Contractors who feed factories, tunnels and ships' berths need a low-voltage link from transformer to switchboard that survives damp, dust and flooding without upkeep. They want a rigid straight feeder section of cast resin busway, with three phases, a full-size neutral and protective earth. Sections are joined on site, level or as risers, and stay up for decades. It is a middle-priced product: cost matters, but after fault safety.

Our existing joint block clamps the broad faces of five flat bars at their undrilled ends. They stand on edge, 100 mm high, at 17 mm pitch, bare for 100 mm at each end. Packings suit bars 6, 8 or 10 mm thick. Nothing else may stand in the gaps between the bare ends. A site mould, made to suit the section, then encloses the joint; it needs 30 mm of plain body all round at each end. Hangers are 41.3 mm strut channel.

We are a busbar-system maker with sheet-metal, machining, plating, moulding, resin-casting and assembly shops, and suppliers of metal profiles, castings, plastics, printed goods and fasteners.

| Target or limit | Value |
|---|---|
| Yearly volume | 2,000 |
| Length over bar ends | 2,000 mm |
| Body width × height | at most 130 × 150 mm |
| Mass | at most 65 kg |
| Duty | 1,000 A continuous, 690 V, 50 Hz |
| Insulation (IEC 61439-6) | 1,000 V, 8 kV impulse; clearance 8 mm, creepage 14 mm |
| Short circuit | 50 kA for 1 s, 105 kA peak; bars at most 200 °C |
| Loss at full load | at most 350 W |
| Bar temperature rise | at most 55 K |
| Surroundings | −20 to 40 °C; IP68 once jointed |
| Hangers | 1,500 mm apart, with 900 N at mid-span |

**Design reasoning**

**1. The fault sizes the section, not the daily load**

Three cases matter.
- At 1,000 A, the heat of three phase bars must cross the resin.
- At 105 kA peak, neighbouring bars are forced apart. The thin-wire formula gives 2×10⁻⁷ × 105,000² / 0.017 m = 130 kN per metre. Tall flat bars see less, so this is an upper figure.
- In 1 s at 50 kA almost no heat leaves a bar, so its own metal must absorb it.

**2. Bars: aluminium, 8 mm thick**

The joint block fixes height and pitch and leaves three thicknesses.
- 10 mm leaves a gap of 17 − 10 = 7 mm, under the 8 mm clearance.
- 6 mm has 592 mm². It starts the fault at about 89 °C and gains about 130 K, so it ends near 220 °C, over the limit.
- 8 mm with fully round edges has 92 × 8 + π × 4² = 786 mm² and leaves 9 mm gaps. Heating is resistivity × density² × time / heat capacity: 4.1×10⁻⁸ × (63.6×10⁶)² / 2.45×10⁶ = 68 K. From 77 °C (40 °C air and an estimated rise of 37 K) it ends near 145 °C.

Copper would run cooler. But even at 6 mm, five copper bars weigh about 53 kg and the section about 90 kg, well over the limit. I choose aluminium 6101-T6, a conductor alloy sold as extruded flat.

All five bars are identical, so neutral and earth need no drawing of their own. From the front they run N, L1, L2, L3, PE. A 1 mm lead-in on both faces of each tip opens the fish plates of the joint block.

**3. Holding a bar that wants to slide**

In a riser, each bar's 4.2 kg should not hang on surface bond alone. Four 10 mm holes in each bar, 55 and 95 mm inside each end of the body, fill with resin and key it. A hole cuts the section to 706 mm², so the fault takes that spot to about 163 °C, still under 200 °C.

The keys are not meant for fault expansion. I estimate that a hot bar thrusts with about 50 kN, which must pass through the clamped and cast joint into the next section's bar.

**4. Resin cover: 15 mm over the edges, 19.5 mm at the sides**

The body is 1,800 × 115 × 130 mm. If the bond to the bars is ignored, the resin above and below them carries the parting force: 130 N/mm / (2 × 15 mm) = 4.3 MPa. At the end faces, where grooves and edge breaks leave 8 mm above and 9 mm below, it is 130 / 17 = 7.6 MPa.

The mix is quartz-filled epoxy of thermal class F, with a glass transition of 120 °C. It must expand by 20 to 26 ppm/K, close to aluminium's 23. That keeps the stress from cure down to −20 °C at an estimated 5 MPa.

**5. Creepage at the end faces**

A flat end face gives only 9 mm of surface between bars, where 14 mm is asked. Ribs would lengthen the path but stand in gaps that belong to the joint block. I sink a groove 4 mm wide and 4 mm deep between each two bars. The path across it is 5 + 8 + 3.3 = 16.3 mm. The groove runs 4 mm past the bars' edges, so the way round its end is still 15.7 mm. Its walls draft 5° to release the mould, and the site resin keys into it.

**6. Keeping five slender bars apart in wet resin**

On edge, the bars sag under 0.1 mm between the mould's end plates. Sideways they are weak. A 20 mm difference in resin level loads one bar with 0.035 N/mm, and 0.035 × 1,800⁴ / (384 × 70,000 × 4,130) = 3.3 mm of bow. Tied together, five bars share that load and bow about 0.7 mm.

Three combs at 450 mm centres tie them. Spacers that reach the mould wall would be simpler to locate, but each would leave a bond line from live metal to the skin. So the combs hang on the bars alone, 90 mm wide and 16 mm thick, with a 5 mm spine over the top edges and 50 mm teeth. Poured resin covers them by 10 mm on top and 12.5 mm at the sides.

They are cast from the body's own mix, so they expand with it. Each slot has 0.2 mm of glue space a side, and a vee in its root centres the bar.

**7. Pouring upside down**

2,000 a year is about eight a working day, which suits open moulds and an oven. A closed pressure mould of this length costs more and gains little on a plain beam. Pouring the beam on end would make one end face the open one, just where bars and grooves need moulding.

So the beam is poured flat under vacuum, top face down. The mould floor gives a smooth top for labels, with R3 edges. The open face becomes the underside, with a 2 mm chamfer all round and 111 mm of flat width for the hangers. The mould's sides and end plates come off, so the long faces need no draft.

**8. How each piece is made**

| Piece | Count | Material | Process |
|---|---|---|---|
| Phase, neutral and earth bars | 3 + 1 + 1 | Aluminium 6101-T6 | Sawn from extruded flat, machined from both sides, etched; ends nickel plated |
| Spacer comb | 3 | Cast epoxy | Cast in a steel mould, tumbled rough |
| Resin body | 1 | Cast epoxy | Vacuum pour in an open mould |
| Rating label, 105 × 60 mm | 1 | White polyester film | Die-cut |
| Phase strip, 16 × 75 mm | 2 | White polyester film | Die-cut |

Tin is the commoner contact finish, but our tin bath takes only 1,500 mm, so the ends get nickel. The middle of each bar stays bare and etched for the resin's bond. Extruded flat, resin, quartz filler and adhesive film are bought.

**9. Assembly, with the bars as the skeleton**

1. Coat the mould with release agent. Degrease the bars and clamp their bare ends at pitch in the two end plates, with silicone baffles as seals.
2. Wet the comb slots with unfilled body resin, seat the combs from above and let the glue set.
3. Turn the set over and hang it in the mould by its end plates.
4. Pour a metered charge evenly along both sides, strike it off level and cure it.
5. Strip the mould, remove flash and turn the casting upright.
6. Test the insulation, then stick on the labels.

**10. Check against the brief**

| Target | Verdict |
|---|---|
| 2,000 a year | To be tested; the shop must fill eight moulds a working day |
| Length, bare ends | Met: 2,000 mm, 100 mm each |
| Body at most 130 × 150 mm | Met: 115 × 130 mm |
| Mass at most 65 kg | Met: 21 kg of bars and 19.7 litres of resin at 1.65 to 1.8 kg/l give 54 to 57 kg |
| 30 mm of plain body at each end | Met: the first label starts at 45 mm |
| 1,000 A | To be tested with the temperature rise; density is 1.3 A/mm², 1.4 at a key hole |
| Clearance 8 mm, creepage 14 mm | Met: 9 and 15.7 mm |
| 8 kV impulse | To be tested; 0.9 kV/mm across 9 mm of resin |
| Bars at most 200 °C after a fault | Met by sum: about 163 °C at a key hole |
| 105 kA peak | To be tested; 7.6 MPa is the mean pull at the end faces, and the resin's bending round the bars' edges has yet to be worked out |
| Loss at most 350 W | Met: 3 × 1,000² × 47 µΩ/m × 2 m = 282 W, taken as 285 W |
| Rise at most 55 K | To be tested; estimate 37 K, of which the skin is 142 W / (0.49 m² × 11.5) = 25 K |
| −20 °C | To be tested; depends on the mix's expansion |
| IP68 | To be tested on a jointed run |
| 900 N on a 1,500 mm span | Met in the body: 900 × 1,500 / 4 / 324,000 mm³ = 1.0 MPa, plus about 0.3 MPa from its own weight, where filled epoxy breaks only at tens of MPa. To be tested where a joint falls at mid-span |
| Use as a riser | Not shown for the body: its plain sides give a hanger no ledge, so a clamp or foot to bear each section's 54 to 57 kg must be designed |
| Decades without upkeep | Not shown: bars at 77 °C are well under class F's 155 °C, but the mix's ageing in heat and water and the joint's lasting grip need tests |
| Middle price | Not costed; bars, resin and mould time must be priced before release |

**Open points and trade-offs**
- A fault heats a thin layer of resin beside the bars past its glass transition for some seconds. This stays open: the joint's grip must be calculated against the 50 kN thrust, and only a short-circuit test of a jointed run can then prove the bond and the thrust's path.
- A damaged section cannot be repaired. It is cut out at both joints.
- The labels are cut blank; their marking is still to be settled.

design.py (build123d, millimetres) builds the pieces and their assembly, and ends with product, the parts list, where each made piece names the folder of its shop programs. Its other words: bodies: what moves as one, the first standing still; joins: how the copies of a body hold; joints: a tree, each at 0 in the pose drawn; cables: drawn only; order: each copy with the way it comes from, and how far; show: about six seconds of the product at work; part_of: the larger machine; in_place: wound, tied or threaded where it sits; carries: the load of its use; yearly: how many are made in a year; spec: the ratings, loads, sizes and flows of such a product; tools: tool points with their payload.

FILE: design.py
"""Cast resin busway, straight feeder section: 3P + N + PE, 1000 A, 690 V, 2 m."""
from math import sqrt

from build123d import *


# Conductor bars: flat bar 100 x 8 with fully round edges, plain ends for a clamping joint block
LENGTH = 2000
BAR_H = 100
BAR_T = 8  # sized for 50 kA over 1 s from full load
BAR_COUNT = 5
BAR_PITCH = 17
BARE_END = 100
LEAD_IN = 1  # chamfer that opens the joint block's fish plates
KEY_D = 10  # holes through which the resin keys each bar
KEY_BREAK = 0.5  # chamfer on their rims
KEY_FROM_TIP = (155, 195)

# Resin body
BODY_W = 115
BODY_H = 130
BODY_R = 3
BODY_CHAMFER = 2  # round the underside, which is the open face of the mould
GROOVE_W = 4  # creepage groove in the end face between each two bars
GROOVE_DEPTH = 4
GROOVE_PAST = 4  # beyond the bars' edges
GROOVE_DRAFT = 5  # degrees, so that the mould's baffle draws off

# Spacer combs: precast from the body's mix and glued on the bars. They touch no wall of the mould.
COMB_COUNT = 3
COMB_W = 90  # across the bars
COMB_T = 16  # along the bars
COMB_R = 2
COMB_DRAFT = 3  # degrees
SPINE_H = 5  # over the bars' edges
TOOTH_L = 50
SLOT_PLAY = 0.2  # a side, the glue line; a slot from the steel mould strays by 0.2 in width and a bar by 0.15
SLOT_R = 2  # where the vee of its root meets its walls
SLOT_LAND = 4  # the band that is glued to the bar
SLOT_RELIEF = 20  # degrees to each side of the land, so that resin runs in and air out
MOUTH_L = 8  # lead-in of each slot
MOUTH_ANGLE = 12  # degrees

# Labels
FILM_T = 0.2
LABEL_L = 105
LABEL_W = 60
LABEL_FROM_END = 90
STRIP_L = 75
STRIP_W = 16
STRIP_FROM_END = 45
LABEL_R = 1

# Sizes that follow
BODY_L = LENGTH - 2 * BARE_END
AXIS_Z = BODY_H / 2
SLOT_W = BAR_T + 2 * SLOT_PLAY
VEE_APEX = (sqrt(2) - 1) * BAR_T / 2  # of a square vee, over the round edge that lies in it
COMB_PITCH = BODY_L / (COMB_COUNT + 1)
BAR_Y = [(i - (BAR_COUNT - 1) / 2) * BAR_PITCH for i in range(BAR_COUNT)]  # N, L1, L2, L3, PE from the front
GAP_Y = [y + BAR_PITCH / 2 for y in BAR_Y[:-1]]
KEY_X = sorted(end * (LENGTH / 2 - back) for end in (-1, 1) for back in KEY_FROM_TIP)
COMB_X = [(i - (COMB_COUNT - 1) / 2) * COMB_PITCH for i in range(COMB_COUNT)]

# Places, from the middle of the body's underside
BAR_PLACES = [Location((0, y, AXIS_Z)) for y in BAR_Y]
COMB_PLACES = [Location((x, 0, AXIS_Z + BAR_H / 2)) for x in COMB_X]
LABEL_PLACE = Location((BODY_L / 2 - LABEL_FROM_END - LABEL_L / 2, BODY_R + (LABEL_W - BODY_W) / 2, BODY_H))
STRIP_PLACES = [Location((end * (BODY_L / 2 - STRIP_FROM_END - STRIP_W / 2), 0, BODY_H)) for end in (-1, 1)]


def make_bar():
    """A phase, neutral or earth bar, on edge along x, about its middle."""
    with BuildPart() as bar:
        with BuildSketch(Plane.YZ):
            SlotOverall(BAR_H, BAR_T, rotation=90)
        extrude(amount=LENGTH / 2, both=True)
        # Lead-ins on both contact faces at each tip
        with BuildSketch() as plan:
            Rectangle(LENGTH, BAR_T + 2 * LEAD_IN)
            chamfer(plan.vertices(), 2 * LEAD_IN)
        extrude(amount=BAR_H, both=True, mode=Mode.INTERSECT)
        # Resin keys
        with BuildSketch(Plane.XZ):
            with Locations(*[(x, 0) for x in KEY_X]):
                Circle(KEY_D / 2)
        extrude(amount=BAR_T, both=True, mode=Mode.SUBTRACT)
        chamfer(bar.edges(Select.LAST).filter_by(GeomType.CIRCLE), KEY_BREAK)
    return bar.part


def make_spacer_comb():
    """Keeps the five bars at their pitch during the pour. Its origin is the root of the middle slot, teeth down."""
    # One half of a slot for flat bar 100 x 8: land, relief and flared mouth. Its root, a rounded vee, centres the bar.
    with BuildPart() as slot:
        with BuildSketch(Plane.YZ) as outline:
            side = SLOT_W / 2
            Polygon((0, VEE_APEX), (-side, VEE_APEX - side), (-side, -TOOTH_L), (side, -TOOTH_L), (side, VEE_APEX - side), align=None)
            fillet(outline.vertices().group_by(Axis.Y)[-1], BAR_T / 2)
            fillet(outline.vertices().group_by(Axis.Y)[1], SLOT_R)
        extrude(amount=SLOT_LAND / 2)
        extrude(slot.faces().sort_by(Axis.X)[-1], amount=(COMB_T - SLOT_LAND) / 2, taper=-SLOT_RELIEF)
        with BuildSketch(Plane.XY.offset(MOUTH_L - TOOTH_L)):
            Rectangle(COMB_T, SLOT_W)
        extrude(amount=-MOUTH_L, taper=-MOUTH_ANGLE)
    with BuildPart() as comb:
        with BuildSketch(Plane.YZ):
            with Locations((0, (SPINE_H - TOOTH_L) / 2)):
                RectangleRounded(COMB_W, SPINE_H + TOOTH_L, COMB_R)
        extrude(amount=COMB_T / 2, taper=COMB_DRAFT)
        with Locations(*[(0, y, 0) for y in BAR_Y]):
            add(slot.part, mode=Mode.SUBTRACT)
        mirror(about=Plane.YZ)
    return comb.part


def cast_in():
    """All that lies in the mould before the pour, each copy in its place, by kind."""
    kinds = {"bar": (make_bar(), BAR_PLACES), "comb": (make_spacer_comb(), COMB_PLACES)}
    return {kind: [place * piece for place in places] for kind, (piece, places) in kinds.items()}


def make_resin_body():
    """The casting: insulation, enclosure and bracing in one. It is lifted in two webbing slings,
    and its flat underside lies on strut 41.3 hangers."""
    inserts = [copy for copies in cast_in().values() for copy in copies]
    with BuildPart() as body:
        with BuildSketch():
            RectangleRounded(BODY_L, BODY_W, BODY_R)
        extrude(amount=BODY_H)
        fillet(body.edges().group_by(Axis.Z)[-1], BODY_R)
        chamfer(body.edges().group_by(Axis.Z)[0], BODY_CHAMFER)
        # Creepage grooves, which also key the resin of the site joint
        for end in (-1, 1):
            with BuildSketch(Plane((end * BODY_L / 2, 0, AXIS_Z), x_dir=(0, 1, 0), z_dir=(-end, 0, 0))):
                with Locations(*[(y, 0) for y in GAP_Y]):
                    SlotOverall(BAR_H + 2 * GROOVE_PAST, GROOVE_W, rotation=90)
            extrude(amount=GROOVE_DEPTH, taper=GROOVE_DRAFT, mode=Mode.SUBTRACT)
        add(inserts, mode=Mode.SUBTRACT)
    return body.part


def make_rating_label():
    with BuildPart() as label:
        with BuildSketch():
            RectangleRounded(LABEL_L, LABEL_W, LABEL_R)
        extrude(amount=FILM_T)
    return label.part


def make_phase_strip():
    with BuildPart() as strip:
        with BuildSketch():
            RectangleRounded(STRIP_W, STRIP_L, LABEL_R)
        extrude(amount=FILM_T)
    return strip.part


if __name__ == "__main__":
    bar = make_bar()
    spacer_comb = make_spacer_comb()
    resin_body = make_resin_body()
    rating_label = make_rating_label()
    phase_strip = make_phase_strip()
    assembly = Compound(children=[
        Location((0, 0, 0)) * resin_body,  # Resin body-1
        BAR_PLACES[0] * bar,  # Neutral bar-1
        *[place * bar for place in BAR_PLACES[1:-1]],  # Phase bar
        BAR_PLACES[-1] * bar,  # Earth bar-1
        *[place * spacer_comb for place in COMB_PLACES],  # Spacer comb
        LABEL_PLACE * rating_label,  # Rating label-1
        *[place * phase_strip for place in STRIP_PLACES],  # Phase strip
    ])


def copies_of(name, places):
    return [f"{name}-{i + 1}" for i in range(len(places))]


BODY = "Resin body-1"
BARS = ["Neutral bar-1", *copies_of("Phase bar", BAR_PLACES[1:-1]), "Earth bar-1"]
COMBS = copies_of("Spacer comb", COMB_PLACES)
LABELS = ["Rating label-1", *copies_of("Phase strip", STRIP_PLACES)]
UP = [0, 0, 1]

# The contact ends are nickel plated in place of the commoner tin, whose bath takes only 1500 mm
PLATED_BAR = {"folder": "bar", "material": "aluminium 6101-T6", "finish": "nickel"}  # the cast-in middle stays bare
TAN_RESIN = {"material": "cast epoxy", "finish": "#dcc48e plastic"}  # quartz-filled, coloured through; class F, glass transition 120 C
WHITE_FILM = {"material": "polyester film", "finish": "white plastic"}

product = {
    "name": "Cast resin busway, straight section",
    "yearly": 2000,
    "part_of": "busway run",
    "pieces": {
        "Resin body": {"folder": "resin_body", **TAN_RESIN},
        "Neutral bar": PLATED_BAR,
        "Phase bar": PLATED_BAR,
        "Earth bar": PLATED_BAR,
        "Spacer comb": {"folder": "spacer_comb", **TAN_RESIN},
        "Rating label": {"folder": "rating_label", **WHITE_FILM},
        "Phase strip": {"folder": "phase_strip", **WHITE_FILM},
    },
    # One solid unit: nothing moves, opens or is driven.
    "bodies": {"section": [BODY]},
    "joins": [
        *[[comb, conductor, "glue"] for comb in COMBS for conductor in BARS],  # with the body's resin, unfilled
        *[[BODY, insert, "overmould"] for insert in BARS + COMBS],
        *[[label, BODY, "glue"] for label in LABELS],
    ],
    "joints": [],
    # Supply: 690 V, 1000 A, three phases, neutral and earth, from the upstream breaker through a joint block
    # at each end. The five bars are the whole circuit, and that breaker is their protection.
    # The bare ends go live only when clamped in their joints and cast over, which guards and braces them.
    # Current: 786 mm2 a bar, 1.3 A/mm2; 47 micro-ohm a metre when hot, with eddy losses, so 285 W.
    # Heat: in still air at 35 C, with resin of 1 W/m K, the skin rises 25 K and the middle bar 37 K, where 55 K is allowed.
    # The mix must expand by 20 to 26 ppm/K, which keeps it to about 5 MPa from its cure down to -20 C.
    # Insulation: 9 mm of resin between bars, and over 16 along a comb's bond line. No bond line runs to the skin:
    # the one pour covers the bars by 15 mm or more, and the combs by 10 on top, 12.5 at the sides and 65 underneath.
    # At the ends there are 9 mm of air and 15 mm of creepage, where 1000 V asks 8 and 14.
    # Pour: between the end plates the bars sag 0.07 mm, and 20 mm of uneven fill bows the set by 0.7 mm.
    # Fault: 105 kA peak parts two bars with 130 kN a metre at most, which is 4.3 MPa in the resin over and under them.
    # A whole second of 50 kA takes a fully loaded bar from 72 to 139 C (157 at a key hole), where 200 C is allowed.
    # Only 0.3 mm of resin beside it passes the glass transition, for about 5 s; then both settle under 110 C.
    # The hot bar thrusts with 50 kN, or 64 MPa, against its like in the next section, through the clamped and cast joint.
    # The resin keys are for the bar's weight in a riser.
    "cables": [],
    "order": [
        {"put": BARS},  # their bare ends clamped at pitch in the mould's two end plates
        {"put": COMBS, "from": UP, "travel": BODY_H},  # the glue sets before the bars go into the mould
        {"put": [BODY], "in_place": "poured"},
        {"put": LABELS, "from": UP, "travel": 30},
    ],
    "show": [],
    "carries": [{"on": [BODY], "newtons": 900}],  # the 90 kg heavy load of IEC 61439-6; in use it spans hangers 1500 apart
    "spec": {
        "size": [LENGTH, BODY_W, BODY_H],
        "grams": 54000,
        "volts": 690,
        "amps": 1000,
        "hz": 50,
        "ka": 50,
        "ka_seconds": 1,
        "ka_peak": 105,
        "bil_kv": 8,
        "watts_lost": 285,
        "cooling": "AN",
        "ip": 68,  # once the joints at both ends are cast
        "mates": [
            *[[name, f"bar {BAR_H}x{BAR_T}", [end * (LENGTH - BARE_END) / 2, y, AXIS_Z], [end, 0, 0]]
              for name, y in zip(BARS, BAR_Y) for end in (-1, 1)],
            *[[BODY, f"joint mould lap {BODY_W}x{BODY_H}", [end * BODY_L / 2, 0, AXIS_Z], [end, 0, 0]] for end in (-1, 1)],
            [BODY, "hanger seat", [0, 0, 0], [0, 0, -1]],
        ],
        "swap": {"pull": UP, "grip": BODY, "release": "cut away both cast joints, unbolt their blocks", "live": False, "tools": True},
    },
}
